**Kick-off: round robot vacuum cleaner**

We sell home appliances online, and customers ask for a robot vacuum cleaner that works without a phone. It leaves us by courier, and every jammed brush or cracked shell comes back at our cost. We plan 50,000 a year at a shelf price of €180, so the factory cost should stay under €50.

What it must do:

- Clean hard floors and short carpet, including along skirting boards, for 90 minutes per charge at an average draw of 21 W. Our service stock is 14.4 V, so keep that voltage.
- Reach 700 Pa suction with the inlet shut.
- Carry 0.1 kg of dust in at least 0.3 litres, emptied without touching the rest of the machine.
- Pass under furniture: at most 100 mm high and 360 mm across, soft bristles excepted.
- Weigh at most 3.1 kg and be carried in one hand.
- Cross door strips 8 mm high, and never drive down a stair.
- Touch furniture with no more than 6 N before it notices.
- Offer ultraviolet treatment of the floor, switched by the user and dark whenever the machine is lifted.
- Show the time, and start from keys on the machine.

What it must fit:

- Our 24 V, 1 A adaptor with a 5.5 x 2.1 mm plug; a full charge within 5 hours.
- Our existing dock: two contacts 120 mm apart that touch from below, and an infrared beacon the machine must see from any side.

What it must survive:

- An 800 mm drop in its carton.
- A hand leaning on the top with 100 N.
- Hair, grit and damp indoor air, 5 to 35 °C.

Customers must be able to clear the brush without tools and change the battery with a screwdriver. IEC 60335-1 and 60335-2-2 apply.

Processes, suppliers and layout are open.

# The design

**How big, and how it finds its way**

I start with size. A body at the full 360 mm has 1.27 times the plan area of a 320 mm one. I budget 2.75 kg for the smaller, of which battery and motors are about 0.85 kg. Scaling only the other 1.9 kg by area gives 2.4 kg, and the total reaches 3.25 kg, over the limit. So the body is 320 mm across, with a deck at 80 mm.

A laser turret 20 mm tall would just fill the height above that deck, but the €50 aim rules it out. The robot finds its way by touch and infrared instead. The highest point is then the dock receiver's cap at 87 mm. Under it a chromed 45° cone turns the beacon's beam from any side down into one receiver.

For energy, 21 W for 90 minutes needs 31.5 Wh. A lithium pack would be lighter, but it needs a protection circuit, and every parcel and return falls under lithium transport rules. Twelve NiMH cells give 14.4 V x 2.2 Ah = 31.7 Wh at 0.55 kg, which the mass limit can bear. The pack lies 92 mm ahead of the drive axle, where it outweighs the fan and a full bin behind it and keeps the caster on the floor. The bin draws out to the rear. A bin lifted from the top would need an opening that cuts into the rear of the display, where the keys belong.

**Wheels that reach down**

Fixed wheels would lose the floor whenever the nose climbs. Each wheel therefore sits on a gear arm that swings 26°, a drop of 54 x sin 26° = 24 mm. The motor could sit beside the wheel, but its leads would then flex through that drop. I put it on the pivot axis, so they only twist.

Three stages of 12 to 48 teeth give 64:1. From 5,100 rpm that is 80 rpm on a 66 mm tyre, or 0.28 m/s. An 8 mm strip puts the lever at √(33² − 25²) = 21.5 mm. With the whole weight on two wheels, each needs 13.5 N x 21.5 mm = 0.29 N m, against a peak of 0.4. Starting square against the strip also takes a grip of 21.5/25 = 0.86, hence a lugged TPE tyre.

The 5 mm axle is headed from steel wire and runs in two sintered bushes. It steps down to 4.5 mm so that the wheel's knurl passes the outer bush. If a hand puts 100 N on one side, the bending stress there is 113 N x 7.3 mm / 8.9 mm³ = 93 MPa, low for this steel. A hollow prop under the top shell stands over each axle and carries that load to the wheel cover at 100 N / 30 mm² = 3.3 MPa.

**A brush that follows the floor**

Tray, drive, roller and guard form one head that hangs on two acetal pivots 57 mm ahead of the roller. Its own weight presses the bristles down. The roller can sink 0.9 mm and rise 4.5 mm, and a slope on the guard lifts it over rugs.

The motor has to lie above the tray, 39.5 mm from the roller's axis. Gears alone would need idlers to span that. A toothed belt, 12 to 48, and one gear pair, 12 to 18, do it at 6:1 and give 1,100 rpm. The belt has no tensioner, so its case is PA6-GF30, which holds the shaft centres better in damp air than plain nylon. For hair, two finger latches release the guard and the roller tips out.

A side brush turns at about 195 rpm and sweeps up to 43 mm beyond the rim, for the skirting boards. With a screw, nobody could clear it without a tool, so its soft hub snaps over a head on the shaft that stands 0.4 mm beyond each side of the hub's square hole.

**Air and dirt**

The fan sits in the bin behind the filter, so the bin's height limits it to a 42 mm impeller. At 15,000 rpm the tips run at 33 m/s and ρu² is 1.2 x 33² = 1,300 Pa. I count on a little over half of that. Foam seals the bin's mouth against a fixed throat, because the brush head ahead of it moves.

The dust room is about 160 x 58 x 50 mm less the filter's block, roughly 0.38 litres. One button on top frees the bin.

**Bumps, stairs and the lamp**

The bumper covers the front half and slides 4 mm on two slotted tongues. Two levers push it forward, and each trips a microswitch. A lever spring gives 4 N at 19/50 of the lever's length, so 1.5 N at each tip. The pair gives 3 N at rest and about 4.2 N at full travel.

Four cliff sensors look down. The front pair leads the trailing caster's tread by 21 mm. Braking at 3 m/s² takes 0.28²/(2 x 3) = 13 mm, and the remaining 8 mm allows 28 ms to react.

When the robot is lifted, each wheel drops and its arm presses a switch that stops the drives and the lamp. The switches are wired normally closed, so a broken lead does the same.

**Making it and putting it together**

At 50,000 a year, moulds pay for nearly every shaped piece. Most shells and housings are ABS with walls of 1.6 to 2.5 mm and 0.6° of draft. Gears are acetal or PA6, except for the sintered bronze pinions on the small motors. Roller core, blades and scraper lip are sawn from extruded profile, and seals are die-cut from foam. To hold cost, one pinion serves all three small motors, one step gear serves four places, and five motors come in two frame sizes.

Caster, cliff boards, lamp and side gearbox go into the chassis first, then the wheel modules, brush head, main board and switch panel. The top shell closes with six screws from below. The bumper follows, held by two sleeves and their screws, then battery, guard and side brush. The display and bumper leads lie in loops with a plug at each end, so the top shell and the bumper are each connected before they are pushed home. The battery has its own door with four screws.

**Against the memo**

The larger cells with the raised deck, the flap in the bin's mouth and the sunk hub of the side brush are not in the model yet; all must be made before release.

- Size: met, 321 mm over the nose of the 360 allowed and 87 mm high of the 100, or about 95 mm with the taller cells, bristles excepted.
- Mass: not shown yet. The 2.75 kg with the present cells is a budget, so the masses of the parts must be added up. Against 3.1 kg it leaves 0.35 kg for larger cells, with which the robot must be weighed. For carrying in one hand, the folding handle puts 13.5 N on each of its two steel pins. They pull up on the faceplate, which has at most 1.2 mm of ABS over them; its strength under a jerk must be worked out, and the plate thickened there if it falls short.
- Voltage: met, 14.4 V.
- 90 minutes at 21 W: not met over the pack's life, and to be tested when new. The pack has under 1 % to spare when new and will fall short as it ages. The drives' rated outputs add up to about 15 W, which leaves little for losses. It needs larger cells, sized from the measured draw and their ageing; they cost mass, more charging current and a taller bay. Full-length sub-C cells add about 8 mm, and as the main board and its plugs fill the height above the bay, the deck and the receiver's cap must rise by as much.
- Charge: met by calculation for the present cells only; 2.2 Ah at 0.6 A takes 3.7 hours, about 4.4 with losses, of the 5 allowed.
- 700 Pa, and pick-up on hard floor, on short carpet and along skirting boards: to be tested.
- Dust: not yet met. 0.38 litres of room meets the volume, but the mouth's sill is only 9 mm above the bin's floor, so how much stays in when the fan stops is to be tested. Below it lie only 160 x 58 x 9 mm less the foot of the filter's block, about 0.07 litres, so a light flap must close the mouth. Its drag on the air is to be tested, and whether it still opens against 0.3 litres of dust, which lie about 40 mm deep round the filter's block and rise 8 mm above the top of the mouth.
- 8 mm strips: not met on narrow ones, otherwise to be tested. The wheels' torque is enough by calculation, but the grip is in doubt (tyres that slip need a softer compound), and the side brush's hub hangs 2.6 mm above the floor, so it can catch on a narrow strip once the caster has passed. The hub must sink into a recess in the chassis until it clears 8 mm, with soft arms that slope down from it. The side drive moves up by 5.4 mm, for which the raised deck gives room.
- Stairs: to be tested. Just after reversing, the caster points forward and the sensors lead it by less than 1 mm. After a reverse, and whenever it has been set down, the robot therefore turns 30° on the spot, which swings the caster aside and leaves 11 mm of lead. After every turn it drives the first 50 mm at no more than 0.15 m/s, until the caster trails. Braking then takes 0.15²/(2 x 3) = 4 mm and the 28 ms to react another 4 mm, 8 mm in all. No sensor looks down behind the wheels, so the firmware must let the robot reverse only over floor that it has just crossed.
- 6 N touch: to be tested. A push on the nose takes about 4.2 N by calculation, without friction.
- 100 N on top: to be tested. Prop and axle hold by calculation, but the outer bush then presses on its screwed-on ABS lid with about 200 N, and the lens and the receiver cap are unproven. If the lid shifts on its screws, it needs a rim that seats in the arm.
- Carton drop: to be tested. The cap stands 7 mm proud of the deck, so the packing bears on the deck and is cut away over the cap.
- Lamp dark when lifted: to be tested. The wheel switches act only near full drop, so the firmware also puts the lamp out as soon as any cliff sensor loses the floor. The user switches the lamp with a key of its own; the dose that reaches the floor has still to be worked out.
- Adaptor and dock: met on plug and on the 120 mm contact spacing; finding the beacon is to be tested.
- Clock and keys: met while the rocker switch is on, with a round display and three keys.
- Tool-free brush and battery by screwdriver: met for the main brush and the battery. The side brush pulls off its shaft by hand, and how firmly its soft hub holds is to be tested.
- Hair, grit, damp and temperature: to be tested. The gear arms have only their closed cases as a seal.
- IEC 60335: to be tested. The rocker switch cuts the pack from every drive, and the pack has a resettable fuse.
- Factory cost: not costed; parts, moulds and assembly must be priced against the €50 before release. Touch navigation, NiMH cells and the shared gears and motors serve it.

design.py (build123d, millimetres) builds the pieces and their assembly, and ends with product, the parts list, where each made piece names the folder of its shop programs. Its other words: bodies: what moves as one, the first standing still; joins: how the copies of a body hold; joints: a tree, each at 0 in the pose drawn; stops: copies that meet at the end of a range; couples: gears, screws, belts and cables; followers: pushed along until they touch; rolls: how it runs on the floor; springs: their two ends; cables: drawn only; order: each copy with the way it comes from, and how far; show: about six seconds of the product at work; along: threaded on before the wire is fixed; bends: pressed aside as the other moves; yearly: how many are made in a year; spec: the ratings, loads, sizes and flows of such a product; drives: what moves each axis; tools: tool points with their payload. Part 1 of 4:

FILE: design.py
"""Round robot vacuum cleaner, 320 x 87 mm. The front is +y, the right side +x."""
import math
from functools import cache

from build123d import *


# ---- Body
RIM, INNER_RIM, HEIGHT = 160, 149, 87
UNDERSIDE, WALL, THIN = 10, 2.5, 2                # ground clearance and walls
FLOOR = UNDERSIDE + WALL
WAIST, SEAM, DECK = 20, 68, 80                    # top of the bottom bevel, chassis to shell, top
FRONT_WALL_TOP, FRONT_OPENING = 29, 70            # the wall behind the bumper is low over this half angle
SILL_BEVEL = 15                                   # the front slides up a door sill on this bevel
FRONT_SHIFT = 3.5                                 # the wall behind the bumper stands this far forward
DRAFT = 0.6
SHELL_END, BUMPER_END, END_SLANT = -2, 6.5, 18.5  # where the slanted ends meet the rim
DECK_FRONT, DECK_BLEND, DECK_FLAT, DECK_EDGE, DECK_FALL = 119, 20, 112, 152, 2.4
LEDGE, LEDGE_FRONT = 74.5, 129                    # the step under the bumper
LEDGE_ROUND = 6                                   # its edge leaves the bumper's shoulder room to yaw
SIDES = (1, -1)
CASE_POSTS = [(146, -30), (99, -62), (97, -105)]
POST_TOP, SHELL_RIBS, CHASSIS_RIBS = 54.8, (-24, -40, -56), (-51.5, -72.5, -86)
SEAM_TABS, SHELL_PROP = (-6, -16, -47, -52), (102, -10)
CLIP_X, CLIP_YS, CLIP_Z = 52, (-26, -52, -72, -92, -118), 72.3  # the fan's wires lie in these clips

# ---- Faceplate, handle and display
FACEPLATE_R, FACEPLATE_SEAT = 108.7, DECK - THIN
FACEPLATE_SCREWS = [(62, 44), (88, -35), (38, -88)]
FACEPLATE_BOSS, CUP_UNDER = 73.2, 71.4
HANDLE_R, HANDLE_WIDTH, HANDLE_SPAN, HANDLE_UNDER, HANDLE_GAP = 98.8, 18.4, 57.5, 74.5, 1.1
HANDLE_X, HANDLE_Y = HANDLE_R * math.sin(math.radians(HANDLE_SPAN)), HANDLE_R * math.cos(math.radians(HANDLE_SPAN))
HANDLE_PIN_Z, HANDLE_PIN_X, HANDLE_PIN_D = 77.5, 66, 2.5
SCOOP_R, SCOOP_Y, SCOOP_FLOOR, GRIP_Y = 27, 101.5, 73.6, 87
BEZEL_R, BEZEL_FLANGE, BEZEL_UNDER = 50, 53, 77
LENS_R, LENS_Y, LENS_T = 39, 9.5, 1.5
LCD_Y, LCD_WINDOW, LCD_R = 16.5, (26.5, 24), 28
KEY_OUTER, KEY_MIDDLE, KEY_SIDE, KEY_TRAVEL = 48.4, 19, 55, 0.3
KEY_FOOT, KEY_FLANGE = 75.6, 1.3
KEY_SPOTS, KEY_TURNS = [(0, -39), (-29, -28), (29, -28)], (0, -45, 45)
BOARD_T = 1.6
DISPLAY_BOARD_R, DISPLAY_BOARD_TOP = 46.5, 72
DISPLAY_SCREWS = [(38, 10), (14, -21)]

# ---- Bumper
BUMPER_INNER, BUMPER_TOP, BUMPER_UNDER, BUMPER_SHOULDER, BUMPER_TRAVEL = 126, 79, 16, 17, 4
WINDOW_ARC, WINDOW_ARC_Y, WINDOW_END, WINDOW_SILL = 170.5, -30, 66, 46
WINDOW_MIDDLE = 35
WINDOW_LAP, WINDOW_LAP_END = 2.5, 6               # the panes lie in a rebate: its width, and its degrees at their far ends
CAP_Y, CAP_R, NOSE_R, NOSE_SEAM = 147, 10, 14, 16.5
TONGUE, CARRIER_UNDER, SENSOR_BOARD_UNDER = (28, 117), 52, 57
CARRIER_SCREWS, BUMPER_RAIL = [(15, 136), (110, 86)], (132, 34)
CARRIER_SPAN = 57                                 # half angle; its ends clear the wheel covers when the bumper yaws
SENSOR_BOARD_R, SENSOR_BOARD_SPAN = (131.5, 153), 62
WALL_SENSORS, WALL_SENSOR_R, BAFFLE = (-38, -15, 15, 38, 56), 145, (144, 156.4, 1.5, 63.5)  # bearings to the right; baffle: radii, wall, top
WALL_EYE = 1.6                                    # degrees from a baffle to its emitter and to its receiver
CONE_R, CONE_RIM, RECEIVER_PINS = 6.2, 1, -4
BRACKET_UNDER, BRACKET_R, BRACKET_SCREW, BRACKET_PEG = 30, 144.5, (26, 128.5), (41, 119)
LEVER_PIVOT, LEVER_TIP, LEVER_Z, LEVER_H = (22, 137), (72, 135.3), 35, 5.6
LEVER_TIP_R, PUSHER_X, PUSHER_TURN = 4, 69.6, 30  # the bumper's rib at each lever's tip, and the slant of its end
LEVER_SPRING_X, LEVER_SPRING_Y, LEVER_SPRING_L = 41, 124.8, 9.5
BUMP_SWITCH, BUMPER_STOPS = (55.8, 123.3), (23, 50, 80)
SWITCH_HOLES, SWITCH_T = 9.5, 6.4                 # microswitch SS-01GL: trips with its leaf 8.8 +-0.8 from these holes; it rests at 11 and is pressed to 7.4
LEAF_PIVOT, LEAF_SWING = (-8, 6.2), 11.3

# ---- Wheel modules
TRACK, WHEEL_R, WHEEL_W, WHEEL_RIM = 240, 33, 17, 29
AXLE_Y, ARM_X, ARM_DROP = -10, 91, 26
WHEEL_MODULE, PINION_TEETH, WHEEL_TEETH, SHIFT = 0.6, 12, 48, 0.3
STAGE = WHEEL_MODULE * (PINION_TEETH + WHEEL_TEETH) / 2
ARM_LENGTH = 3 * STAGE
PIVOT_Y = AXLE_Y + ARM_LENGTH
ARM_R, ARM_DEPTH, COLLAR_R, TRUNNION_R, LUG_TOP = 17.5, 16.5, 14.3, 5, 33
ARM_SCREWS = [(x, y) for x in (-STAGE / 2, STAGE / 2 - ARM_LENGTH) for y in (16, -16)]
GEAR_Z = (3, 7.5, 11.6)                           # the three wheels, from the motor's face
AXLE_D, AXLE_L, AXLE_Z, BUSH_D, BUSH_L, BUSH_Z = 5, 34, 2.2, 8, 4, (3.2, 16.3)
WHEEL_SEAT, AXLE_STEP = 4.5, 19                   # the wheel's end is stepped down, so that its knurl passes the outer bush
WELL_WALL, COVER_TOP, COVER_EAR, SPIGOT = 2.2, 54.5, 3.5, (4.2, 1.2)
COVER_SCREWS = [(101, -37), (119, 62), (138, -10)]
WHEEL_SPRING_X, WHEEL_SPRING_Z, WHEEL_SPRING_L = 92.3, 61.5, 54
LUG_REAR, HOOK_Y, EYE_D, EYE_WEB = 3, PIVOT_Y - 0.5, 1.6, 2.3  # the spring's length runs from where one hook bears in its eye to where the other does
DROP_SWITCH = (106.5, 25.6, 57)

# ---- Caster, sensors, battery and main board
CASTER_Y, CASTER_TRAIL, CASTER_R, CASTER_W, CASTER_WELL, CASTER_SEAT, CASTER_BOSS, CASTER_TIP = 129.5, 10, 11, 12, 21.5, 27.5, 42, 45
FORK_ROOF, FORK_TOP, SKID = 21, 25.9, ((5.5, 3), (20.7, 13.6))  # the skid is a cone of 35 degrees
CLIFFS = [(137.5, 20.5), (145.3, 75), (145.3, 105), (137.5, 159.5)]  # the front pair leads the caster's tread by 21; the robot brakes in 13
CLIFF_Z, CLIFF_SCREW, CLIFF_EYE = 17.5, 8.3, 2.7
PAD_X, PAD_Y, PAD_Z, PAD_SCREW, PAD_SEAT = 60, 120, UNDERSIDE + 0.2, 13, 18.5
BATTERY_AT, BATTERY, BAY_ROOF = (-12, 82.4), (138, 46, 35), 47.5
DOOR_SCREWS = [(-28, 52.8), (-48, 112), (28, 52.8), (44, 112)]
BATTERY_PLUG, PLUG_WELL = (-92.5, 78.5), (-97.5, 70.5, 87)  # the pack plugs in from below, in a well at the end of its bay
MAIN_BOARD, MAIN_BOARD_Z = (-85, 60, 37, 105), 55
MAIN_BOARD_SCREWS = [(x, y) for x in (-66, 38) for y in (63, 91)]
SERIES = {"PH": (2, 4.5, 6, 8), "XH": (2.5, 5.75, 7, 9.8)}  # JST: pitch, depth, height bare and with its plug
REAR_ROW, FRONT_ROW, RIGHT_ROW, LEFT_ROW = 41.5, 100, 55, -80
SOCKETS = {  # series, poles, place and turn; jack, pads and lamp have a blank third pole, so that no motor or switch fits their sockets
    "left wheel": ("PH", 6, -28, REAR_ROW, 0), "brush": ("PH", 2, -15.5, REAR_ROW, 0), "display": ("PH", 9, 0, REAR_ROW, 0), "lamp": ("PH", 3, 15.5, REAR_ROW, 0),
    "right wheel": ("PH", 6, 28, REAR_ROW, 0), "fan": ("PH", 2, 41, REAR_ROW, 0), "jack": ("PH", 3, 50, REAR_ROW, 0),
    "rocker": ("XH", 4, RIGHT_ROW, 53.5, 90), "right drop": ("PH", 2, RIGHT_ROW, 64.5, 90), "side": ("PH", 2, RIGHT_ROW, 72, 90),
    "battery": ("XH", 5, *BATTERY_PLUG, 90),
    "front left cliff": ("PH", 4, -52, FRONT_ROW, 0), "left bump": ("PH", 2, -40, FRONT_ROW, 0), "bumper": ("PH", 9, -10, FRONT_ROW, 0),
    "pads": ("PH", 3, 9, FRONT_ROW, 0),
    "right bump": ("PH", 2, 32.5, FRONT_ROW, 0), "front right cliff": ("PH", 4, 42, FRONT_ROW, 0), "right cliff": ("PH", 4, 53.3, FRONT_ROW, 0),
    "left drop": ("PH", 2, LEFT_ROW, 62, 90), "left cliff": ("PH", 4, LEFT_ROW, 78, 90),
}
DISPLAY_PLUG, BUMPER_PLUG, SIDE_PLUG = (0, -16), (0, 138.5), (8.3, 4.8)  # side-entry sockets, and their reach and height with the plug
CLIFF_PADS = -6                                   # where its lead is soldered in
LAMP_Y, LAMP_HALF, LAMP_END, LAMP_SCREW, LAMP_NIPPLE, LAMP_PANE = 40, 36, 8, 41, (4.8, 3), (55.6, 12, 1.5)
PANEL_ANGLE, PANEL_R, PANEL_W, PANEL_H, ROCKER_X, JACK_X = -33, 154.8, 46, 22, -9, 13

# ---- Main brush in its floating head
ROLLER_X, ROLLER_Y, ROLLER_Z, ROLLER_R, ROLLER_HALF, CORE_R, SQUARE = 2, -6, 20, 20, 66, 10, 4
DRIVE_SQUARE, DRIVE_LENGTH, BRUSH_BUSH = 6.25, 7.3, (12, 15, 6)  # the roller's driven end; bore, outside and length of the bush round its socket
TRAY_HALF, TRAY_FRONT, TRAY_REAR, TRAY_UNDER, TRAY_TOP, TRAY_FLANGE = 71, 17.5, -36, 13.8, 43.5, 49.5
HEAD_PIVOT, HEAD_ARM, HEAD_REST = (51, 18.3), (47.2, 50.7), (80.5, -33.5, -28)  # y and z; the arms' faces; end and edges of the lugs that it hangs on
HEAD_RISE, HEAD_DROP = 4.5, round(math.degrees((TRAY_UNDER - FLOOR) / (HEAD_PIVOT[0] - HEAD_REST[1])), 2)  # the roller rises 4.5 and sinks 0.9
PIVOT_D, PIVOT_SCREW, PIVOT_PEG = 3.6, 42.5, 37.3
MOUTH = (62, 23.5, 46)                            # half width, sill and lintel of the way into the bin
THROAT_FRONT, THROAT_HALF, THROAT_GUIDE = TRAY_REAR - 0.6, 80, 45
BRUSH_MODULE, BRUSH_PINION, BRUSH_WHEEL, BRUSH_SHIFT = 0.8, 12, 18, 0.2
BELT_PITCH, BELT_W, PULLEY_TEETH = 2, 4, (12, 48)  # GT2
GROOVE_R, GROOVE_DEPTH, GROOVE_FLARE, GROOVE_TIP = 0.6, 0.8, 15, 0.15  # for the GT2 belt's tooth, 0.75 high and 1.2 wide
BELT_LANE, PULLEY_FLANGE = (-7.5, -11.7), 0.8     # the belt runs between the motor pulley's flange, inboard, and the brush pulley's, outboard
PULLEY_AT = (ROLLER_Y, ROLLER_Z + BRUSH_MODULE * (BRUSH_PINION + BRUSH_WHEEL) / 2)
BRUSH_MOTOR_AT, BRUSH_MOTOR_TURN = (18, 51.4), 129
GEAR_CASE_DEPTH, GEAR_CASE_SCREWS = 12.9, [(20.5, 17.3), (-27, 46.2)]
GEAR_COVER_SCREWS = [(-25.3, 30), (10, 22), (12, 64)]
GUARD_UNDER, GUARD_TOP, GUARD_FRONT, GUARD_HALF, LIP_Y, LIP_HALF = 7.5, 11, 20.6, 74, -26, 68
RAMP_ANGLE, RAMP_TOP, RAMP_SCREWS = 56, 25, [(x, -32) for x in (-45, 0, 45)]
TOE_X, TOE_Z = 66.3, 15.5                         # the guard hooks in at the rear, and two latches hold its front
LATCH_X, LATCH_W, KEEPER_Y, KEEPER_Z, FINGER_Y = 36, 12, 24.65, 19, 30.8
INVERTER_AT, INVERTER_SCREW = (0, 27, 24), 21

# ---- Side brush
SIDE_AT, SIDE_REACH, SIDE_ARMS, SIDE_TURN = (97, 82), 76, 3, -15
SIDE_ARM_R, SIDE_ARM_Z, TUFT_Z, TUFT_ROOT, TUFT_D, TUFT_DIP = 36, 5.8, 5.1, 7, 2.6, 12
SIDE_MODULE, SIDE_TEETH = 0.5, (10, 54)            # the second stage; the first is that of the wheels
SIDE_ANGLES = (143, 243)                          # output to intermediate, intermediate to motor
SIDE_GEAR_Z, SIDE_ROOF, SIDE_SCREWS = 17, 26.5, [(64.5, 99.5), (114.5, 72)]

# ---- Bin and fan
BIN_HALF, BIN_FRONT, BIN_UNDER, BIN_TOP, BIN_R, BAY_HALF, BAY_EDGE = 82, -41, FLOOR, 65, 159.5, 82.6, -122
BIN_POST, BIN_POST_TOP, BULKHEAD_Y = (52, -128), 55, -103
BUTTON_Y, BUTTON, BUTTON_TRAVEL, INSET_R, INSET_HALF = -136, (13, 15.7), 3.6, 20.5, 22.5
BARB_X, BARB_Y, BARB_TOP, SHELF = 27, -135, 71, 55.5
BUTTON_BEVEL, BUTTON_LEG, BUTTON_LEG_END, BIN_OVERTRAVEL = 1, 15.45, 43.5, 0.6
STUD_AT, LEAF_SCREW, LEAF_SEAT = (40, -112), (40, -134), 70.3
FAN_Z, IMPELLER_R, BLADES, SCROLL_DEPTH = 38.8, 21, 9, 11  # 33 m/s at the tips, 700 Pa with the inlet shut
BLADE_R, BLADE_CENTRE, BLADE_ARC, BLADE_T = 28, 22, (198, 230), 1.2  # curved backward, from the edge of the inlet to the rim
SCROLL_SCREWS = [(-24, 12), (-21, -15), (23, -9.5)]
FILTER, FILTER_SQUEEZE, FILTER_GRIP = (110, 42, 10), 0.38, 3  # its foam edge is 1.5 thick
GASKET_T, GASKET_WIDTH = 4, 3                     # soft open-cell PU foam, 4 kPa at 40 %: squeezed by 1.05, it pushes with 3 N
FOAM, SEAL_WIDTH, SEAL_SQUEEZE = 3, 2.8, 0.8
VENTS, VENT_PITCH, VENT_FIRST, VENT_SPAN = 6, 5.2, 28, (26, 64)

# ---- Motors: diameter, length, shaft, hole spacing, boss
MOTOR_370, MOTOR_365 = (24.4, 31, 2, 17, 6.4), (27.7, 32.6, 2.3, 16, 8)
# ---- Screws for plastics: pilot and clearance holes
PILOT, CLEAR = {2: 1.5, 2.2: 1.75, 2.6: 2.05, 2.9: 2.3}, {2.2: 2.4, 2.6: 2.8, 2.9: 3.2}

# ---- Strip pieces: thickness, inside radius, width, and the corners of their middle line
PAD_STRIP = (0.4, 0.5, 10, [(-6.5, 8), (-6.5, 0.2), (6.5, 0.2), (6.5, PAD_SEAT - PAD_Z + 0.2), (17, PAD_SEAT - PAD_Z + 0.2)])
LEAF_STRIP = (0.3, 1, 6, [(-7, 0.15), (5, 0.15), (22, -2.42), (25, 0.15)])
REFLECTOR_STRIP = (0.4, 0.6, 92, [(-6.3, -6), (-6.3, 0.2), (6.3, 0.2), (6.3, -6)])


def polar(r, angle, about=(0, 0)):
    return about[0] + r * math.cos(math.radians(angle)), about[1] + r * math.sin(math.radians(angle))


def both(*spots):
    """Each spot on the right side and on the left."""
    return [(s * x, y) for x, y in spots for s in SIDES]


def switch_holes(at):
    """A microswitch's inner hole, for its screw, and its outer one, for a peg."""
    return [(at[0] - s * SWITCH_HOLES / 2, at[1]) for s in SIDES]


def lean(height):
    return height * math.tan(math.radians(DRAFT))


def deck_z(r):
    return DECK - DECK_FALL * max(r - DECK_FLAT, 0) / (DECK_EDGE - DECK_FLAT)


SIDE_MIDDLE_AT = polar(SIDE_MODULE * sum(SIDE_TEETH) / 2, SIDE_ANGLES[0], SIDE_AT)
SIDE_MOTOR_AT = polar(STAGE, SIDE_ANGLES[1], SIDE_MIDDLE_AT)
PULLEY_R = [n * BELT_PITCH / math.tau - 0.25 for n in PULLEY_TEETH]


# ======== Sketches
def disc(r, *spots):
    with BuildSketch() as s:
        with Locations(*(spots or [(0, 0)])):
            Circle(r)
    return s.sketch


def oval(rx, ry, at):
    with BuildSketch() as s:
        with Locations(at):
            Ellipse(rx, ry)
    return s.sketch


def blend(sketch, r, *corners):
    """Rounds the corners that lie nearest to these spots."""
    face = sketch.face()
    return Sketch([face.fillet_2d(r, [face.vertices().sort_by_distance((*c, 0))[0] for c in corners])])


def poly(*points):
    """A polygon; a third number rounds that corner."""
    face = Face(Wire.make_polygon([p[:2] for p in points]))
    sketch = Sketch([face if face.normal_at().Z > 0 else Face(Wire.make_polygon([p[:2] for p in points[::-1]]))])
    for p in points:
        if len(p) > 2 and p[2]:
            sketch = blend(sketch, p[2], p[:2])
    return sketch


def rect(x0, x1, y0, y1, r=0):
    return poly((x0, y0, r), (x1, y0, r), (x1, y1, r), (x0, y1, r))


def centred(w, h, at=(0, 0), r=0):
    return rect(at[0] - w / 2, at[0] + w / 2, at[1] - h / 2, at[1] + h / 2, r)


def mirrored(sketch):
    """The sketch with its twin on the left side."""
    return sketch + Rot(0, 180, 0) * Sketch([-f for f in sketch.faces()])


def sector(r0, r1, a0, a1, about=(0, 0)):
    with BuildSketch() as s:
        with BuildLine():
            for r in (r0, r1):
                ThreePointArc(*[polar(r, a, about) for a in (a0, (a0 + a1) / 2, a1)])
            for a in (a0, a1):
                Line(polar(r0, a, about), polar(r1, a, about))
        make_face()
    return s.sketch


def hull(*circles):
    """The band round circles (x, y, r) that are given anticlockwise."""
    pairs = list(zip(circles, circles[1:] + circles[:1]))
    ways = [math.degrees(math.atan2(b[1] - a[1], b[0] - a[0]) - math.acos((a[2] - b[2]) / math.dist(a[:2], b[:2]))) for a, b in pairs]
    with BuildSketch() as s:
        with BuildLine():
            for k, (a, b) in enumerate(pairs):
                turn = (ways[k] - ways[k - 1]) % 360
                ThreePointArc(*[polar(a[2], ways[k - 1] + turn * f, a) for f in (0, 0.5, 1)])
                Line(polar(a[2], ways[k], a), polar(b[2], ways[k], b))
        make_face()
    return s.sketch


def bar(a, b, width):
    return hull((*a, width / 2), (*b, width / 2))


def grown(sketch, by):
    with BuildSketch() as s:
        add(sketch)
        offset(amount=by, kind=Kind.INTERSECTION)
    return s.sketch


def gear(module, teeth, shift, phase=0):
    """Involute teeth of 20 degrees, each thinned by 0.1 module for backlash; phase in pitches."""
    pitch, pressure = module * teeth / 2, math.radians(20)
    base, tip, root = pitch * math.cos(pressure), pitch + module * (1 + shift), pitch - module * (1.25 - shift)
    involute = lambda a: math.tan(a) - a
    half = lambda r: math.degrees((math.pi / 2 + 2 * shift * math.tan(pressure) - 0.1) / teeth + involute(pressure) - involute(math.acos(min(base / r, 1))))
    start, edges = max(base, root), []
    for k in range(teeth):
        mid = (k + phase) * 360 / teeth
        for way in SIDES:
            edges.append(Edge.make_three_point_arc(*[polar(r, mid + way * half(r)) for r in (start, 0.6 * start + 0.4 * tip, tip)]))
            if root < base:
                edges.append(Edge.make_line(polar(root, mid + way * half(base)), polar(base, mid + way * half(base))))
        edges.append(Edge.make_line(polar(tip, mid - half(tip)), polar(tip, mid + half(tip))))
        edges.append(Edge.make_line(polar(root, mid + half(start)), polar(root, mid + 360 / teeth - half(start))))
    return Sketch([Face(Wire(edges))])


def pulley(k):
    """GT2 grooves with a round root, flared flanks and rounded tips."""
    groove = hull((0, 0, GROOVE_R), (1, 0, GROOVE_R + math.sin(math.radians(GROOVE_FLARE))))
    with BuildSketch() as s:
        Circle(PULLEY_R[k])
        with PolarLocations(PULLEY_R[k] - GROOVE_DEPTH + GROOVE_R, PULLEY_TEETH[k]):
            add(groove, mode=Mode.SUBTRACT)
        fillet([v for v in s.vertices() if math.hypot(v.X, v.Y) > PULLEY_R[k] - 0.01], GROOVE_TIP)
    return s.sketch


# ======== Features
def prism(sketch, z0, z1, draft=DRAFT):
    """The sketch extruded from z0 to z1, narrowing toward z1 by the draft."""
    solids = []
    for face in sketch.faces():
        solid = Solid.extrude(Pos(0, 0, z0) * face, (0, 0, z1 - z0))
        if draft:
            walls = [f for f in solid.faces() if abs(f.normal_at().Z) < 0.01]
            solid = solid.draft(walls, Plane((0, 0, z0), z_dir=(0, 0, z1 - z0)), draft)
        solids.append(solid)
    return solids[0] if len(solids) == 1 else Part(solids)


def turned(*profile):
    """A profile (r, z) revolved about z."""
    return Solid.revolve((Plane.XZ * poly(*profile)).face(), 360, Axis.Z)


def pad(sketch, z0, z1, draft=DRAFT, on=Plane.XY):
    add(on * prism(sketch, z0, z1, draft))


def pocket(sketch, z0, z1, draft=DRAFT, on=Plane.XY):
    add(on * prism(sketch, z0, z1, draft), mode=Mode.SUBTRACT)


def cut(*solids):
    add(list(solids), mode=Mode.SUBTRACT)


def holes(d, spots, z0, z1, on=Plane.XY):
    pocket(disc(d / 2, *spots), z0, z1, 0, on)


def seat(d, spots, mouth, floor, lead=0.3, draft=False):
    """Bores with a lead-in chamfer at the mouth."""
    way = math.copysign(1, floor - mouth)
    bore = turned((0, mouth), (d / 2 + lead, mouth), (d / 2, mouth + way * lead), (d / 2 - draft * lean(abs(floor - mouth)), floor), (0, floor))
    cut(*[Pos(*spot) * bore for spot in spots])


def pilots(screw, spots, mouth, floor):
    """Holes for thread-forming screws."""
    seat(PILOT[screw] + 0.05, spots, mouth, floor, 0.2, True)


def bosses(screw, spots, root, top, floor):
    """Screw bosses from root to top, cored down to floor."""
    pad(disc(screw + 0.1 + lean(abs(top - root)), *spots), root, top)
    pilots(screw, spots, top, floor)


def top_edges(part):
    return part.faces().sort_by(Axis.Z)[-1].outer_wire().edges()


def strip(t, r, width, corners):
    """A bent strip: its width along x, its middle line in y and z."""
    ways = [(Vector(b) - Vector(a)).normalized() for a, b in zip(corners, corners[1:])]
    faces = []
    for side in SIDES:
        points = []
        for k, corner in enumerate(corners):
            a, b = ways[max(k - 1, 0)], ways[min(k, len(ways) - 1)]
            spot = Vector(corner) + Vector(-(a + b).Y, (a + b).X) * (side * t / 2 / (1 + a.dot(b)))
            turn = a.cross(b).Z * side
            points.append((spot.X, spot.Y, 0 if abs(turn) < 1e-9 else r if turn > 0 else r + t))
        faces.append(points)
    pad(poly(*faces[0], *faces[1][::-1]), -width / 2, width / 2, 0, Plane.YZ)


# ======== Top shell, faceplate, handle and display
def behind(y):
    """The plan behind the two slanted ends that meet the rim at y."""
    rise = math.tan(math.radians(END_SLANT))
    return poly((-180, y - 20 * rise), (-100, y + 60 * rise), (100, y + 60 * rise), (180, y - 20 * rise), (180, -180), (-180, -180))


def deck_dome(w=0):
    """The crowned deck with its bevelled shoulder, w inside the skin."""
    return turned((0, SEAM - 5), (RIM - w + lean(5), SEAM - 5), (RIM - w - lean(3.5), 71.5 - 0.5 * w, 5 - w),
                  (DECK_EDGE - 0.4 * w, DECK - DECK_FALL - w, 8 - w), (DECK_FLAT, DECK - w), (0, DECK - w))


def shell_body(w=0):
    r, foot = DECK_FRONT - w, SEAM - bool(w)
    deck = blend(behind(SHELL_END - w) + disc(r), DECK_BLEND + w, *both((r, 12)))
    raised = deck_dome(w) & prism(deck, foot, DECK + 1)
    if not w:
        front = [e for e in raised.edges() if e.center().Z > LEDGE + 1 and e.center().Y > -1]
        raised = raised.solid().fillet(1.2, [e for e in front if math.hypot((e @ 0.5).X, (e @ 0.5).Y) > DECK_FLAT + 2])
    ledge = Pos(0, FRONT_SHIFT) * turned((0, foot), (INNER_RIM - 0.3 - w, foot), (INNER_RIM - 0.4 - w, LEDGE - w, LEDGE_ROUND - w), (0, LEDGE - w))
    clearing = sector(LEDGE_FRONT - w, 175, 90 - FRONT_OPENING - 0.4 * w, 90 + FRONT_OPENING + 0.4 * w)
    return raised + (ledge - prism(clearing, LEDGE + 1, foot - 1) - prism(rect(-170, 170, -170, -12), 60, DECK, 0))


def handle_plan(grow=0):
    with BuildSketch() as s:
        with BuildLine(mode=Mode.PRIVATE) as spine:
            CenterArc((0, 0), HANDLE_R, 90 - HANDLE_SPAN, 2 * HANDLE_SPAN)
        SlotArc(spine.edge(), HANDLE_WIDTH + 2 * grow)
    return s.sketch


def inset_plan(grow=0):
    """The U of the bin's release inset."""
    return hull((0, BUTTON_Y, INSET_R + grow), (0, BUTTON_Y - 48, 2 * INSET_HALF - INSET_R + grow))


def inset_notch():
    return Pos(0, BIN_OVERTRAVEL / 2) * prism(inset_plan(0.6), DECK + 1, SEAM)


def handle_tails():
    """Openings in the trough, into which the ends of the handle swing."""
    stop = HANDLE_Y + HANDLE_PIN_Z - HANDLE_UNDER
    return prism(handle_plan(HANDLE_GAP) & rect(-110, 110, 30, stop), FACEPLATE_SEAT + 1, SEAM, 0)


def scoop(w=0):
    bowl = Pos(0, SCOOP_Y) * turned((0, SCOOP_FLOOR - w), (SCOOP_R - 6 + w / 2, SCOOP_FLOOR - w, 6), (SCOOP_R + 1.5 * w, FACEPLATE_SEAT - w / 3),
                                    (0, FACEPLATE_SEAT - w / 3))
    return bowl & prism(rect(-40, 40, 60, HANDLE_R - 4), 60, DECK, 0)


def make_top_shell():
    under, groove = FACEPLATE_SEAT - WALL, mirrored(rect(HANDLE_PIN_X - 0.5, HANDLE_X, HANDLE_Y - 1.35, HANDLE_Y + 1.35))
    with BuildPart() as p:
        add(shell_body())
        cut(shell_body(WALL))
        # Seat of the faceplate with its ribs, trough of the handle, and rebate of the bezel
        pad(disc(FACEPLATE_R + 2.8), DECK - 1, under)
        spokes = [Rot(0, 0, a) * rect(BEZEL_FLANGE + 1, FACEPLATE_R + 1, -0.8, 0.8) for a in (0, -40, -80)]
        pad(mirrored(sector(79.2, 80.8, -90, 0) + spokes), under + 1, under - 2.5)
        pad(handle_plan(HANDLE_GAP + 2.2), under + 1, HANDLE_UNDER - 2.2)
        add(scoop(2.2))
        pad(grown(groove.faces()[0], 2) + grown(groove.faces()[1], 2), under + 1, under - 1.3)
        pad(disc(BEZEL_FLANGE + 2.5), under + 1, BEZEL_UNDER - WALL)
        pad(disc(4.4, *both(*FACEPLATE_SCREWS)), under + 1, CUP_UNDER)
        # Clips for the fan's wires over the bin, and a prop that takes a load on the top straight to each wheel
        clips = mirrored(Sketch() + [centred(1.5, 3, (CLIP_X + s * 1.3, y)) for y in CLIP_YS for s in SIDES])
        add(prism(clips, DECK, CLIP_Z - 2) & deck_dome(1))
        pad(disc(4.2, *both(SHELL_PROP)), under + 1, COVER_TOP + 0.04)
        pocket(disc(2.5, *both(SHELL_PROP)), COVER_TOP, under)
        cut(turned((0, FACEPLATE_SEAT), (FACEPLATE_R + 0.5, FACEPLATE_SEAT), (FACEPLATE_R + 0.55, DECK - 1), (FACEPLATE_R + 3.55, DECK + 0.5), (0, DECK + 0.5)))
        pocket(handle_plan(HANDLE_GAP), FACEPLATE_SEAT, HANDLE_UNDER, 0)
        cut(scoop(), handle_tails())
        pocket(groove, FACEPLATE_SEAT, HANDLE_PIN_Z - HANDLE_PIN_D / 2 - 0.05, 0)
        pocket(disc(BEZEL_FLANGE + 0.2) + rect(-3.2, 3.2, 50, BEZEL_FLANGE + 1.7), FACEPLATE_SEAT, BEZEL_UNDER, 0)
        holes(2 * (KEY_OUTER + KEY_FLANGE) + 1, [(0, 0)], DECK, SEAM)
        pocket(disc(2.7, *both(*FACEPLATE_SCREWS)), FACEPLATE_SEAT, FACEPLATE_BOSS)
        holes(CLEAR[2.2], both(*FACEPLATE_SCREWS), DECK, SEAM)
        # Bosses for the case screws and the fan's contacts, and the bin's catches
        for post in CASE_POSTS:
            top = deck_z(math.hypot(*post))
            bosses(2.9, both(post), top - 1.2, POST_TOP, top - 2.2)
        pad(mirrored(centred(11, 1.8, TONGUE)), LEDGE - 0.8, POST_TOP)
        bosses(2.9, both(TONGUE), LEDGE - 0.8, POST_TOP, LEDGE - 2)
        bosses(2.2, both(LEAF_SCREW), DECK - 3, LEAF_SEAT, LEAF_SEAT + 6.8)
        pad(mirrored(rect(BARB_X - 3.5, BARB_X + 4.5, BARB_Y - 2.4, BARB_Y - 0.05)), DECK - 3, SEAM + 0.6)
        pad(mirrored(centred(2, 14, BUMPER_RAIL)), LEDGE - 1, BUMPER_TOP - WALL)  # the bumper's ends slide on these rails
        ribs = mirrored(Sketch() + [Rot(0, 0, a) * rect(FACEPLATE_R + 2, RIM - 1.5, -0.8, 0.8) for a in SHELL_RIBS])
        add(prism(ribs, DECK, SEAM + 1) & deck_dome(1))
        # Tabs inside the wall of the chassis keep the seam flush
        tabs = lambda r0, r1, half: mirrored(Sketch() + [Rot(0, 0, a) * rect(r0, r1, -half, half) for a in SEAM_TABS])
        add(prism(tabs(RIM - 7.5, RIM - 1.5, 0.9), DECK, SEAM) & deck_dome(1))
        pad(tabs(RIM - 7.2, RIM - WALL - 0.15, 0.7), SEAM, SEAM - 2.5, 4)
        cut(inset_notch())
    return p.part


def pin_grooves():
    """These cap the handle's pins."""
    return [Plane.YZ * prism(disc(HANDLE_PIN_D / 2 + 0.05, (HANDLE_Y, HANDLE_PIN_Z)), s * (HANDLE_PIN_X - 0.5), s * HANDLE_X, 0) for s in SIDES]


def make_faceplate():
    plan = disc(FACEPLATE_R) - handle_plan(HANDLE_GAP) - disc(SCOOP_R, (0, SCOOP_Y))
    plan = blend(blend(plan, 1.5, *both(polar(FACEPLATE_R, 89 - HANDLE_SPAN))), 2, *both((22, 86)))
    with BuildPart() as p:
        pad(plan, FACEPLATE_SEAT, DECK, 0)
        chamfer(top_edges(p.part), 1.2)
        cut(turned((0, 70), (BEZEL_R + 0.25, 70), (BEZEL_R + 0.25, DECK - 1), (BEZEL_FLANGE, DECK), (0, DECK)))
        bosses(2.2, both(*FACEPLATE_SCREWS), FACEPLATE_SEAT, FACEPLATE_BOSS, FACEPLATE_SEAT + 0.6)
        cut(*pin_grooves())
    return p.part


def handle_bore(s):
    return Plane.YZ * prism(disc(HANDLE_PIN_D / 2 - 0.01, (HANDLE_Y, HANDLE_PIN_Z)), s * (HANDLE_X - 12), s * 150, 0)


def make_handle():
    plan = blend(handle_plan() + rect(-30, 30, GRIP_Y, GRIP_Y + 8), 8, *both((21, GRIP_Y)))
    with BuildPart() as p:
        pad(plan, HANDLE_UNDER, DECK)
        chamfer(top_edges(p.part), 2.1)
        # Hollow from below, with a web round each pin
        pocket(handle_plan(-2.4) + rect(-19, 19, GRIP_Y + 2.4, GRIP_Y + 7) - rect(-110, 110, HANDLE_Y - 2.5, HANDLE_Y + 2.5), HANDLE_UNDER, DECK - 2.2)
        cut(*[handle_bore(s) for s in SIDES])
    return p.part


def key_plan(a0, a1, grow=0):
    """A key is a sector about the centre of the lens."""
    return sector(LENS_R + 0.5 - grow, 70, 270 + a0, 270 + a1, (0, LENS_Y)) & disc(KEY_OUTER + grow)


def make_bezel():
    with BuildPart() as p:
        pad(disc(BEZEL_FLANGE) + rect(-3, 3, 50, BEZEL_FLANGE + 1.5), BEZEL_UNDER, FACEPLATE_SEAT, 0)
        pad(disc(BEZEL_R), FACEPLATE_SEAT, DECK, 2)
        holes(2 * LENS_R + 0.4, [(0, LENS_Y)], DECK, DECK - LENS_T)
        pocket(key_plan(-KEY_SIDE - 0.4, KEY_SIDE + 0.4, 0.3), DECK, BEZEL_UNDER, 0)
        pocket(oval(*LCD_WINDOW, (0, LCD_Y)), DECK, BEZEL_UNDER, 0)
        bosses(2.2, both(*DISPLAY_SCREWS), BEZEL_UNDER, DISPLAY_BOARD_TOP, BEZEL_UNDER + 0.5)
    return p.part


def make_lens():
    with BuildPart() as p:
        add(turned((0, 0), (LENS_R, 0), (LENS_R - 0.05, LENS_T + 0.2, 0.6), (0, LENS_T + 0.2)))
    return p.part


def key(a0, a1, k):
    """Turned about the display's centre to face the rear."""
    turn = Rot(0, 0, -KEY_TURNS[k])
    plan, spot = turn * key_plan(a0 + 0.45, a1 - 0.45), tuple((turn * Pos(*KEY_SPOTS[k])).position)[:2]
    with BuildPart() as p:
        pad(plan, KEY_FOOT + 1, DECK + 0.3, 1)
        chamfer(top_edges(p.part), 0.4)
        pad(turn * key_plan(a0 + 0.45, a1 - 0.45, KEY_FLANGE), KEY_FOOT, KEY_FOOT + 1, 0)  # a flange keeps it under the bezel
        pocket(grown(plan, -1.3), KEY_FOOT, DECK - 1.2, 1)
        pad(disc(2.9, spot), DECK - 1.2, BEZEL_UNDER - 0.5)  # socket for the stem of a 6 x 6 tactile switch
        seat(3.47, [spot], BEZEL_UNDER - 0.5, DECK - 1.2, 0.2)
    return p.part


def make_start_key():
    return key(-KEY_MIDDLE, KEY_MIDDLE, 0)


def make_uv_key():
    return key(-KEY_SIDE, -KEY_MIDDLE, 1)


def make_spot_key():
    return key(KEY_MIDDLE, KEY_SIDE, 2)


# ======== Bumper
def bumper_ring(w=0):
    foot = BUMPER_UNDER - bool(w)
    return turned((0, foot), (RIM - w, foot), (RIM - w - lean(BUMPER_TOP - foot), BUMPER_TOP - w, BUMPER_SHOULDER - w), (0, BUMPER_TOP - w))


def bumper_body(w=0):
    foot = BUMPER_UNDER - bool(w)
    nose = turned((0, foot), (NOSE_R - w, foot), (NOSE_R - w - lean(BUMPER_TOP - foot), BUMPER_TOP - w, 0 if w else 2), (0, BUMPER_TOP - w))
    return bumper_ring(w) + Pos(0, CAP_Y) * Rot(0, 0, -90) * nose


def window_cutter(gap=0, lap=False):
    """What lies outside the seam on the right, from the nose to the window's end; with lap, only the opening inside the rebate."""
    inset, sill = (gap + WINDOW_LAP, WINDOW_SILL + WINDOW_LAP + gap) if lap else (gap, WINDOW_SILL)
    keep = blend(disc(WINDOW_ARC + inset, (0, WINDOW_ARC_Y)) + disc(NOSE_SEAM + inset, (0, CAP_Y)), 8 - inset, *both((NOSE_SEAM, 140)))
    end = 90 - WINDOW_END + lap * WINDOW_LAP_END + gap / 2.7
    return prism(poly((0, 0), polar(260, end), (260, 260), (8, 260), (8, CAP_Y)) - keep, DECK + 2, sill)


def bumper_ribs(ahead, grow=0):
    """Ribs under the windows, which end this far ahead of the front wall of the chassis."""
    ribs = mirrored(Sketch() + [centred(1.8 + 2 * grow, 60, (x, INNER_RIM)) for x in BUMPER_STOPS])
    return (ribs - disc(INNER_RIM - 0.25 - grow, (0, FRONT_SHIFT + ahead))) & disc(RIM - 2)


def bumper_pushers(grow=0):
    """A rib at each lever's tip. Its end faces outward, so that a knock on the side turns the lever almost as far as one on the nose."""
    ahead = Pos(*LEVER_TIP) * Rot(0, 0, PUSHER_TURN) * rect(-20, 20, LEVER_TIP_R - grow, 20)
    return mirrored(centred(2.2 + 2 * grow, 40, (PUSHER_X, INNER_RIM)) & ahead) & disc(RIM - 2)


def make_bumper():
    plan = blend(rect(-170, 170, -5, 170) - behind(BUMPER_END - 0.6) - disc(BUMPER_INNER - 0.6), 7, *both((BUMPER_INNER, 18)))
    with BuildPart() as p:
        add(bumper_body())
        cut(bumper_body(WALL))
        add(prism(plan, BUMPER_UNDER, DECK), mode=Mode.INTERSECT)
        for cutter in (window_cutter(lap=True), window_cutter() - bumper_ring(WALL / 2 + 0.05)):
            cut(cutter, cutter.mirror(Plane.YZ))
        # The ribs take a knock into the front wall of the chassis, and ride on its top, so that a low push can't pitch the bumper
        pad(bumper_ribs(BUMPER_TRAVEL), WINDOW_SILL + WINDOW_LAP, BUMPER_UNDER)
        pad(bumper_ribs(-WALL), WINDOW_SILL + WINDOW_LAP, FRONT_WALL_TOP + 0.1)
        pad(bumper_pushers(), WINDOW_SILL + WINDOW_LAP, FRONT_WALL_TOP + 0.1)
        holes(2 * CAP_R, [(0, CAP_Y)], DECK, BUMPER_TOP - WALL)
        bosses(2.6, both(*CARRIER_SCREWS), BUMPER_TOP - 1.5, SENSOR_BOARD_UNDER + BOARD_T, BUMPER_TOP - WALL)
    return p.part


def window_room(s):
    """The room that a window is cut from, turned so that its middle faces forward: half the wall thick where it lies in the rebate."""
    cutters = [Rot(0, 0, WINDOW_MIDDLE) * window_cutter(0.1, lap) for lap in (False, True)]
    edge, pane = cutters if s > 0 else [cutter.mirror(Plane.YZ) for cutter in cutters]
    return (edge - bumper_ring(WALL / 2)) + (pane - bumper_ring(WALL))


def window(s):
    with BuildPart() as p:
        add(bumper_ring())
        add(window_room(s), mode=Mode.INTERSECT)
    return p.part


def make_right_window():
    return window(1)


def make_left_window():
    return window(-1)


CAP_ROOF = HEIGHT - 1.6


def make_receiver_cap():
    """A spigot under its roof centres the mirror cone."""
    z, r, spigot = BUMPER_TOP - WALL, CAP_R - 0.04, CONE_R - 1.25
    with BuildPart() as p:
        add(turned((8.4, z - 1.2), (CAP_R + 0.7, z - 1.2), (CAP_R + 0.6, z), (r, z), (r, BUMPER_TOP), (CAP_R - 0.2, HEIGHT, 2), (0, HEIGHT),
                   (0, CAP_ROOF - 0.4), (spigot - 0.05, CAP_ROOF - 0.4), (spigot, CAP_ROOF), (8.2, CAP_ROOF, 0.8)))
    return p.part


def make_receiver_cone():
    """A mirror of 45 degrees, which turns the dock's beam from any side down into the receiver under its tip."""
    with BuildPart() as p:
        add(turned((0, 0.3 - CONE_RIM - CONE_R), (0.3, 0.3 - CONE_RIM - CONE_R), (CONE_R, -CONE_RIM), (CONE_R + 0.02, 0), (CONE_R - 1.2, 0),
                   (CONE_R - 1.22, 0.5 - CONE_RIM), (0.5, 2.2 - CONE_RIM - CONE_R), (0, 2.2 - CONE_RIM - CONE_R)))
    return p.part


def baffles(r0, r1, wall):
    """Between the emitter and the receiver of each wall sensor."""
    return Sketch() + [Rot(0, 0, -bearing) * rect(-wall / 2, wall / 2, r0, r1) for bearing in WALL_SENSORS]


def make_bumper_carrier():
    """Ties the bumper to its two slotted tongues, and carries the wall sensors' baffles."""
    x, y = TONGUE
    plan = sector(132, 145, 90 - CARRIER_SPAN, 90 + CARRIER_SPAN) + mirrored(bar((x, y), (x, 134), 11.5)) + baffles(140, BAFFLE[1] + 0.1, BAFFLE[2] + 2)
    with BuildPart() as p:
        pad(plan, CARRIER_UNDER, CARRIER_UNDER + WALL, 0)
        pad(disc(3, *both(*CARRIER_SCREWS)), CARRIER_UNDER + WALL, SENSOR_BOARD_UNDER)
        pad(baffles(*BAFFLE[:3]), CARRIER_UNDER + WALL, BAFFLE[3])
        pocket(mirrored(bar((x, y + 0.15), (x, y + BUMPER_TRAVEL + 0.3), 5.7)), 50, 60, 0)
        seat(CLEAR[2.6] + 0.1, both(*CARRIER_SCREWS), SENSOR_BOARD_UNDER, CARRIER_UNDER, draft=True)
    return p.part


def make_sleeve():
    top = POST_TOP - CARRIER_UNDER + 2.5
    with BuildPart() as p:
        add(turned((1.55, -1.5), (3.7, -1.5), (3.7, 0), (2.7, 0), (2.65, top - 0.3), (2.45, top), (1.55, top)))
    return p.part


def make_bumper_bracket():
    """Carries the levers, their springs and switches, takes the caster's thrust and backs the charging pads."""
    top, (screw, peg) = BRACKET_UNDER + THIN, switch_holes(BUMP_SWITCH)
    x, y = LEVER_SPRING_X, LEVER_SPRING_Y
    with BuildPart() as p:
        pad((rect(-67, 67, 113, 150) & disc(BRACKET_R)) - disc(6.5, *both(TONGUE)), BRACKET_UNDER, top, 0)
        pad(disc(6.9, (0, CASTER_Y)), top, CASTER_TIP + THIN)
        pad(centred(42, 1.8, (0, CASTER_Y)), top, top + 8)
        pocket(disc(4.9, (0, CASTER_Y)), BRACKET_UNDER, CASTER_TIP)
        pad(mirrored(rect(x - 4.7, x + 4.7, y - 2, y + 3) - rect(x - 2.9, x + 2.9, y, y + 4)), top, LEVER_Z + 3.5)
        pad(disc(2.4, *both(LEVER_PIVOT)), top, LEVER_Z + LEVER_H / 2 + 0.2)
        pilots(2.2, both(LEVER_PIVOT), LEVER_Z + LEVER_H / 2 + 0.2, BRACKET_UNDER)
        pad(disc(1.1, *both(peg)), top, top + 4)
        pad(disc(2.2, *both(screw)), BRACKET_UNDER, BRACKET_UNDER - 4.5)
        pilots(2, both(screw), top, BRACKET_UNDER - 4.5)
        pad(mirrored(centred(8, 2, (PAD_X, PAD_Y))), BRACKET_UNDER, PAD_Z + PAD_STRIP[0])
        holes(CLEAR[2.6], both(BRACKET_SCREW), 20, 40)
        seat(2.55, both(BRACKET_PEG), BRACKET_UNDER, top)
    return p.part


def make_bumper_lever():
    """Alike on both faces, so that it serves left and right."""
    tip = (LEVER_TIP[0] - LEVER_PIVOT[0], LEVER_TIP[1] - LEVER_PIVOT[1])
    x, y = LEVER_SPRING_X - LEVER_PIVOT[0], LEVER_SPRING_Y + LEVER_SPRING_L - LEVER_PIVOT[1]
    plan = disc(4.4) + rect(0, tip[0], y, y + 3.4) + disc(LEVER_TIP_R, tip) - disc(2.5) - disc(2, tip)
    with BuildPart() as p:
        for s in SIDES:
            pad(plan, 0, s * LEVER_H / 2)
        pad(disc(1.8, (x, 0)), -y - 1, -y + 3, 3, Plane.XZ)
    return p.part


# ======== Chassis
def chassis_body(w=0):
    """The tub, w inside its skin; the wall thins toward its top."""
    top, foot, way = SEAM + (w == WALL), UNDERSIDE + w, -1 if w == WALL else 1
    bowl = lambda rim, knee, *bevel: turned((0, foot), *bevel, (rim - 1.2 * w, knee), (rim - 1.2 * w - way * lean(top - knee), top), (0, top))
    front = Pos(0, FRONT_SHIFT) * bowl(INNER_RIM, WAIST - 0.3 * w, (144 - 0.3 * w, foot), (INNER_RIM - 0.1 - 1.2 * w, SILL_BEVEL + 0.1 * w))
    plan = behind(SHELL_END - 1.1 * w)
    rear = prism(plan, top, 5) if w == WALL else prism(plan, WAIST, 5) + prism(plan, WAIST, top)
    return front + (bowl(RIM, WAIST + 0.4 * w, (146 - 0.3 * w, foot)) & rear)


def well_plan(grow=0):
    """The opening for the right gear arm and its wheel."""
    return rect(ARM_X - 1 - grow, ARM_X + 21 + grow, AXLE_Y - 19.5 - grow, PIVOT_Y + 18.5 + grow, 2 + grow) + wheel_room(grow)


def wheel_room(grow=0):
    return rect(TRACK / 2 - 11 - grow, TRACK / 2 + 11 + grow, AXLE_Y - 35.5 - grow, AXLE_Y + 41 + grow, 2 + grow)


def saddles(s=1):
    """The bores for a gear arm's collar and trunnion."""
    at = (PIVOT_Y, WHEEL_R)
    return [Plane.YZ * prism(disc(r + 0.15, at), s * x0, s * x1, 0) for r, x0, x1 in ((COLLAR_R, ARM_X - 5, ARM_X + 1), (TRUNNION_R, ARM_X + 19, ARM_X + 25))]


def battery_plan(grow=0):
    end, rear, front = PLUG_WELL
    return centred(BATTERY[0] + 2 * grow, BATTERY[1] + 2 * grow, BATTERY_AT, 11 + grow) + rect(end - grow, 0, rear - grow, front + grow, 2 + grow)


def door_ears(grow=0):
    return [bar((x, y), (x, y + math.copysign(5, BATTERY_AT[1] - y)), 7.4 + 2 * grow) for x, y in DOOR_SCREWS]


def bay_cutter(front, floor):
    return prism(rect(-BAY_HALF, BAY_HALF, -200, front), SEAM + 1, floor)


def cliff_places():
    return [Pos(*polar(r, a)) * Rot(0, 0, a - 90) for r, a in CLIFFS]


def cliff_spots(x):
    """The two spots on each cliff board that lie this far from its middle."""
    return [tuple((place * Pos(s * x, 0)).position)[:2] for place in cliff_places() for s in SIDES]


def guard_plan(grow=0):
    half, rear, front = GUARD_HALF + grow, TRAY_REAR + 0.4 - 1.6 * grow, GUARD_FRONT + grow
    end = [(half, ROLLER_Y - 16 - grow), (half + 7.5, ROLLER_Y - 8.5 - grow), (half + 7.5, ROLLER_Y + 8.5 + grow), (half, ROLLER_Y + 22 + grow)]
    return poly((-half, rear), (half, rear), *end, (half, front), (-half, front))

def make_chassis():
    inside, root, blind = chassis_body(1), FLOOR - 1, FLOOR - 0.7
    towers = [(both(*CASE_POSTS), POST_TOP, CLEAR[2.9]), (both(TONGUE), CARRIER_UNDER - 0.2, 5.6)]
    with BuildPart() as p:
        add(chassis_body())
        cut(chassis_body(WALL))
        pocket(sector(130, 170, 90 - FRONT_OPENING, 90 + FRONT_OPENING), SEAM + 1, FRONT_WALL_TOP)
        # Bin bay, with a stop for the bin and a groove for the throat on each side
        add(prism(mirrored(rect(BAY_HALF - 1, BAY_HALF + 3, -165, THROAT_FRONT + 2.5)), root, SEAM - 1.5) & inside)
        pad(mirrored(rect(BAY_HALF - 6, BAY_HALF + 1, BIN_FRONT - 3, THROAT_FRONT + 2.3)), root, THROAT_GUIDE)
        cut(bay_cutter(BIN_FRONT + BIN_OVERTRAVEL + lean(SEAM + 1 - BIN_TOP), FLOOR), bay_cutter(BAY_EDGE, UNDERSIDE - 1))
        flare = lean(THROAT_GUIDE - FLOOR)
        pocket(rect(-THROAT_HALF - 0.2 - flare, THROAT_HALF + 0.2 + flare, THROAT_FRONT - THIN - 0.2 - flare, THROAT_FRONT + flare), THROAT_GUIDE, FLOOR)
        # Stiffening ribs
        ribs = Sketch() + [rect(BAY_HALF + 1, 165, y - 1.2, y + 1.2) for y in CHASSIS_RIBS] + rect(113, 115.4, CHASSIS_RIBS[-1], CHASSIS_RIBS[0])
        add(prism(mirrored(ribs), root, SEAM - PANEL_H - 2) & inside)
        # Wheel wells
        pad(mirrored(well_plan(WELL_WALL)), FLOOR, WHEEL_R)
        pocket(mirrored(well_plan(0.2)), WHEEL_R, UNDERSIDE)
        cut(*saddles(1), *saddles(-1))
        bosses(2.6, both(*COVER_SCREWS), FLOOR, WHEEL_R, FLOOR)
        pad(disc(SPIGOT[0] / 2, *both(*COVER_SCREWS[:2])), WHEEL_R - 0.5, WHEEL_R + SPIGOT[1], 3)  # these locate the covers
        seat(PILOT[2.6] + 0.15, both(*COVER_SCREWS[:2]), WHEEL_R + SPIGOT[1], WHEEL_R - 0.5, 0.1)
        # Battery bay and caster well, both open below
        pad(battery_plan(0.8 + WALL), FLOOR, BAY_ROOF + WALL)
        pad(Sketch() + door_ears(2.2), FLOOR, UNDERSIDE + 6.2)
        pad(disc(2.4, *DOOR_SCREWS), FLOOR, UNDERSIDE + 10.5)
        ties = mirrored(bar(polar(CASTER_WELL, -24, (0, CASTER_Y)), TONGUE, 6))
        add(prism(disc(CASTER_WELL + 2.1, (0, CASTER_Y)) + ties, FLOOR, CASTER_SEAT + THIN) & inside)
        pad(disc(4.2, (0, CASTER_Y)), CASTER_SEAT + THIN, CASTER_BOSS)
        pocket(battery_plan(0.8), UNDERSIDE, BAY_ROOF)
        pocket(Sketch() + door_ears(0.25), UNDERSIDE, UNDERSIDE + 4)
        pilots(2.2, DOOR_SCREWS, UNDERSIDE + 4, UNDERSIDE + 9.4)
        pocket(centred(8, 16, BATTERY_PLUG, 1), BAY_ROOF - 1, BAY_ROOF + 3, 0)
        bosses(2.6, MAIN_BOARD_SCREWS, BAY_ROOF + WALL, MAIN_BOARD_Z, BAY_ROOF + 0.6)
        pocket(disc(CASTER_WELL, (0, CASTER_Y)), UNDERSIDE, CASTER_SEAT)
        seat(4.15, [(0, CASTER_Y)], CASTER_SEAT, CASTER_BOSS)
        # Hollow towers for the case screws
        for spots, top, hole in towers:
            add(prism(disc(6.3, *spots), root, top) & inside)
            pocket(disc(4.2, *spots), UNDERSIDE, top - 2.3)
            holes(hole, spots, top - 3, top)
        pad(disc(5.1, *both(*CASE_POSTS)) - disc(2.5, *both(*CASE_POSTS)), POST_TOP, POST_TOP + WALL)  # sockets locate the bosses of the top shell
        seat(6.3, both(*CASE_POSTS), POST_TOP + WALL, POST_TOP, 0.6, True)
        # Posts under the rear part of the main board
        pad(mirrored(centred(8, 2.4, (18, 52.5)) + centred(2.4, 6, (18, 54.5))), FLOOR, MAIN_BOARD_Z)
        # Opening for the brush head, with room for a finger at each latch, and the seats of its pivots
        fingers = mirrored(rect(LATCH_X - 7, LATCH_X + 7, 0, FINGER_Y))
        pocket(guard_plan(1) + fingers + centred(20, 24, (-76.8, ROLLER_Y)), FLOOR, UNDERSIDE, 0)
        pivot_y, pivot_seat = HEAD_PIVOT[0], HEAD_PIVOT[1] - PIVOT_D / 2
        pad(mirrored(rect(PIVOT_PEG - 1.7, PIVOT_SCREW, pivot_y - 1.3, pivot_y + 1.3)), FLOOR, pivot_seat)
        bosses(2.6, both((PIVOT_SCREW, pivot_y)), FLOOR, pivot_seat, blind - 0.3)
        pad(disc(1.05, *both((PIVOT_PEG, pivot_y))), pivot_seat, pivot_seat + 2.5, 2)
        # Openings and bosses for the side brush, the lamp, the sensors and the charging pads
        seat(11.2, [SIDE_AT], FLOOR, UNDERSIDE)
        bosses(2.6, SIDE_SCREWS, FLOOR, SIDE_ROOF, FLOOR)
        pocket(Sketch() + [centred(11.5, 9, (x, LAMP_Y), 1.5) for x in (-20.25, -6.75, 6.75, 20.25)], FLOOR, UNDERSIDE, 0)
        pad(Sketch() + [centred(LAMP_PANE[0] - 2, 1.4, (0, LAMP_Y + s * (LAMP_PANE[1] / 2 + 0.85))) for s in SIDES], FLOOR, FLOOR + LAMP_PANE[2])
        bosses(2.2, both((INVERTER_SCREW, INVERTER_AT[1])), FLOOR, INVERTER_AT[2], FLOOR)
        pad(Sketch() + [centred(7, 1.4, (s * (LAMP_HALF - 4), LAMP_Y + k * 4.85)) for s in SIDES for k in SIDES], FLOOR, FLOOR + 3)
        pad(mirrored(rect(LAMP_HALF + 0.1, LAMP_SCREW, LAMP_Y - 0.7, LAMP_Y + 0.7)), FLOOR, FLOOR + 3)
        bosses(2.2, both((LAMP_SCREW, LAMP_Y)), FLOOR, FLOOR + LAMP_END, FLOOR)
        pad(Sketch() + [place * bar((-CLIFF_EYE - 0.5, 0), (CLIFF_EYE + 0.5, 0), 6.6) for place in cliff_places()], FLOOR, CLIFF_Z - 0.5)
        bosses(2.2, cliff_spots(CLIFF_SCREW), FLOOR, CLIFF_Z, blind - 0.2)
        seat(4.1, cliff_spots(CLIFF_EYE), CLIFF_Z - 0.5, FLOOR - 0.5, 0.1, True)  # emitter and receiver each look down a tube of their own
        holes(3.2, cliff_spots(CLIFF_EYE), FLOOR, UNDERSIDE)
        pocket(mirrored(centred(14, 10.5, (PAD_X, PAD_Y))), FLOOR, UNDERSIDE, 0)
        bosses(2.2, both((PAD_X + PAD_SCREW, PAD_Y)), FLOOR, PAD_SEAT, blind)
        bosses(2.6, both(BRACKET_SCREW), FLOOR, BRACKET_UNDER, FLOOR)
        pad(disc(2, *both(BRACKET_PEG)), FLOOR, BRACKET_UNDER)
        pad(disc(1.2, *both(BRACKET_PEG)), BRACKET_UNDER, BRACKET_UNDER + THIN, 2)
        # Notch and guides for the switch panel
        turn, half = Rot(0, 0, PANEL_ANGLE - 90), PANEL_W / 2
        guide = poly((half + 1, PANEL_R - 4.4), (half + 6.3, PANEL_R - 4.4), (half + 6.3, RIM), (half + 3.8, RIM), (half + 3.8, PANEL_R - 1.8),
                     (half + 1, PANEL_R - 1.8))
        add(prism(turn * mirrored(guide), root, SEAM - 2) & inside)
        pocket(turn * rect(-half - 0.4, half + 0.4, PANEL_R, RIM + 5), SEAM + 1, SEAM - PANEL_H)
    return p.part


def make_battery_door():
    with BuildPart() as p:
        pad(battery_plan(0.5), UNDERSIDE, UNDERSIDE + THIN, 0)
        pad(Sketch() + door_ears() - battery_plan(0.4), UNDERSIDE + THIN, UNDERSIDE + 4, 1)
        pad(Sketch() + door_ears(), UNDERSIDE, UNDERSIDE + THIN, 0)
        holes(4.8, DOOR_SCREWS, UNDERSIDE, UNDERSIDE + 2)
        holes(CLEAR[2.2], DOOR_SCREWS, UNDERSIDE, UNDERSIDE + 4)
    return p.part


def make_switch_panel():
    """Takes a 19 x 13 rocker and a jack with an M8 thread."""
    with BuildPart() as p:
        pad(centred(PANEL_W + 7, PANEL_H), 0, -THIN, 0)
        pad(centred(PANEL_W, PANEL_H) - centred(PANEL_W - 3.2, PANEL_H - 3.2, r=1), 0, 3)
        pocket(centred(19.2, 12.9, (ROCKER_X, 0)) + disc(4.1, (JACK_X, 0)), 0, -THIN, 0)
    return p.part


def make_charging_pad():
    with BuildPart() as p:
        strip(*PAD_STRIP)
        holes(CLEAR[2.2], [(0, PAD_SCREW)], 0, 12)
    return p.part


def make_reflector():
    """Holds the UV tube down; the tube's silicone nipples take its leads through."""
    with BuildPart() as p:
        strip(*REFLECTOR_STRIP)
        holes(CLEAR[2.2], both((LAMP_SCREW, 0)), -1, 1)
        holes(LAMP_NIPPLE[0] + 0.2, both((LAMP_HALF - LAMP_END / 2, 0)), -1, 1)
    return p.part


def make_contact_leaf():
    """Feeds the fan through a stud on the bin."""
    with BuildPart() as p:
        strip(*LEAF_STRIP)
        holes(CLEAR[2.2], [(0, 0)], -1, 1)
    return p.part


# ======== Caster
def caster_bore(s):
    return Plane.YZ * prism(disc(0.99, (-CASTER_TRAIL, CASTER_R)), s * 5, s * 60, 0)


def roller_slot():
    return prism(rect(-CASTER_W / 2 - 0.4, CASTER_W / 2 + 0.4, -CASTER_WELL - 1, 2.5), SKID[0][1] - 1, FORK_ROOF)
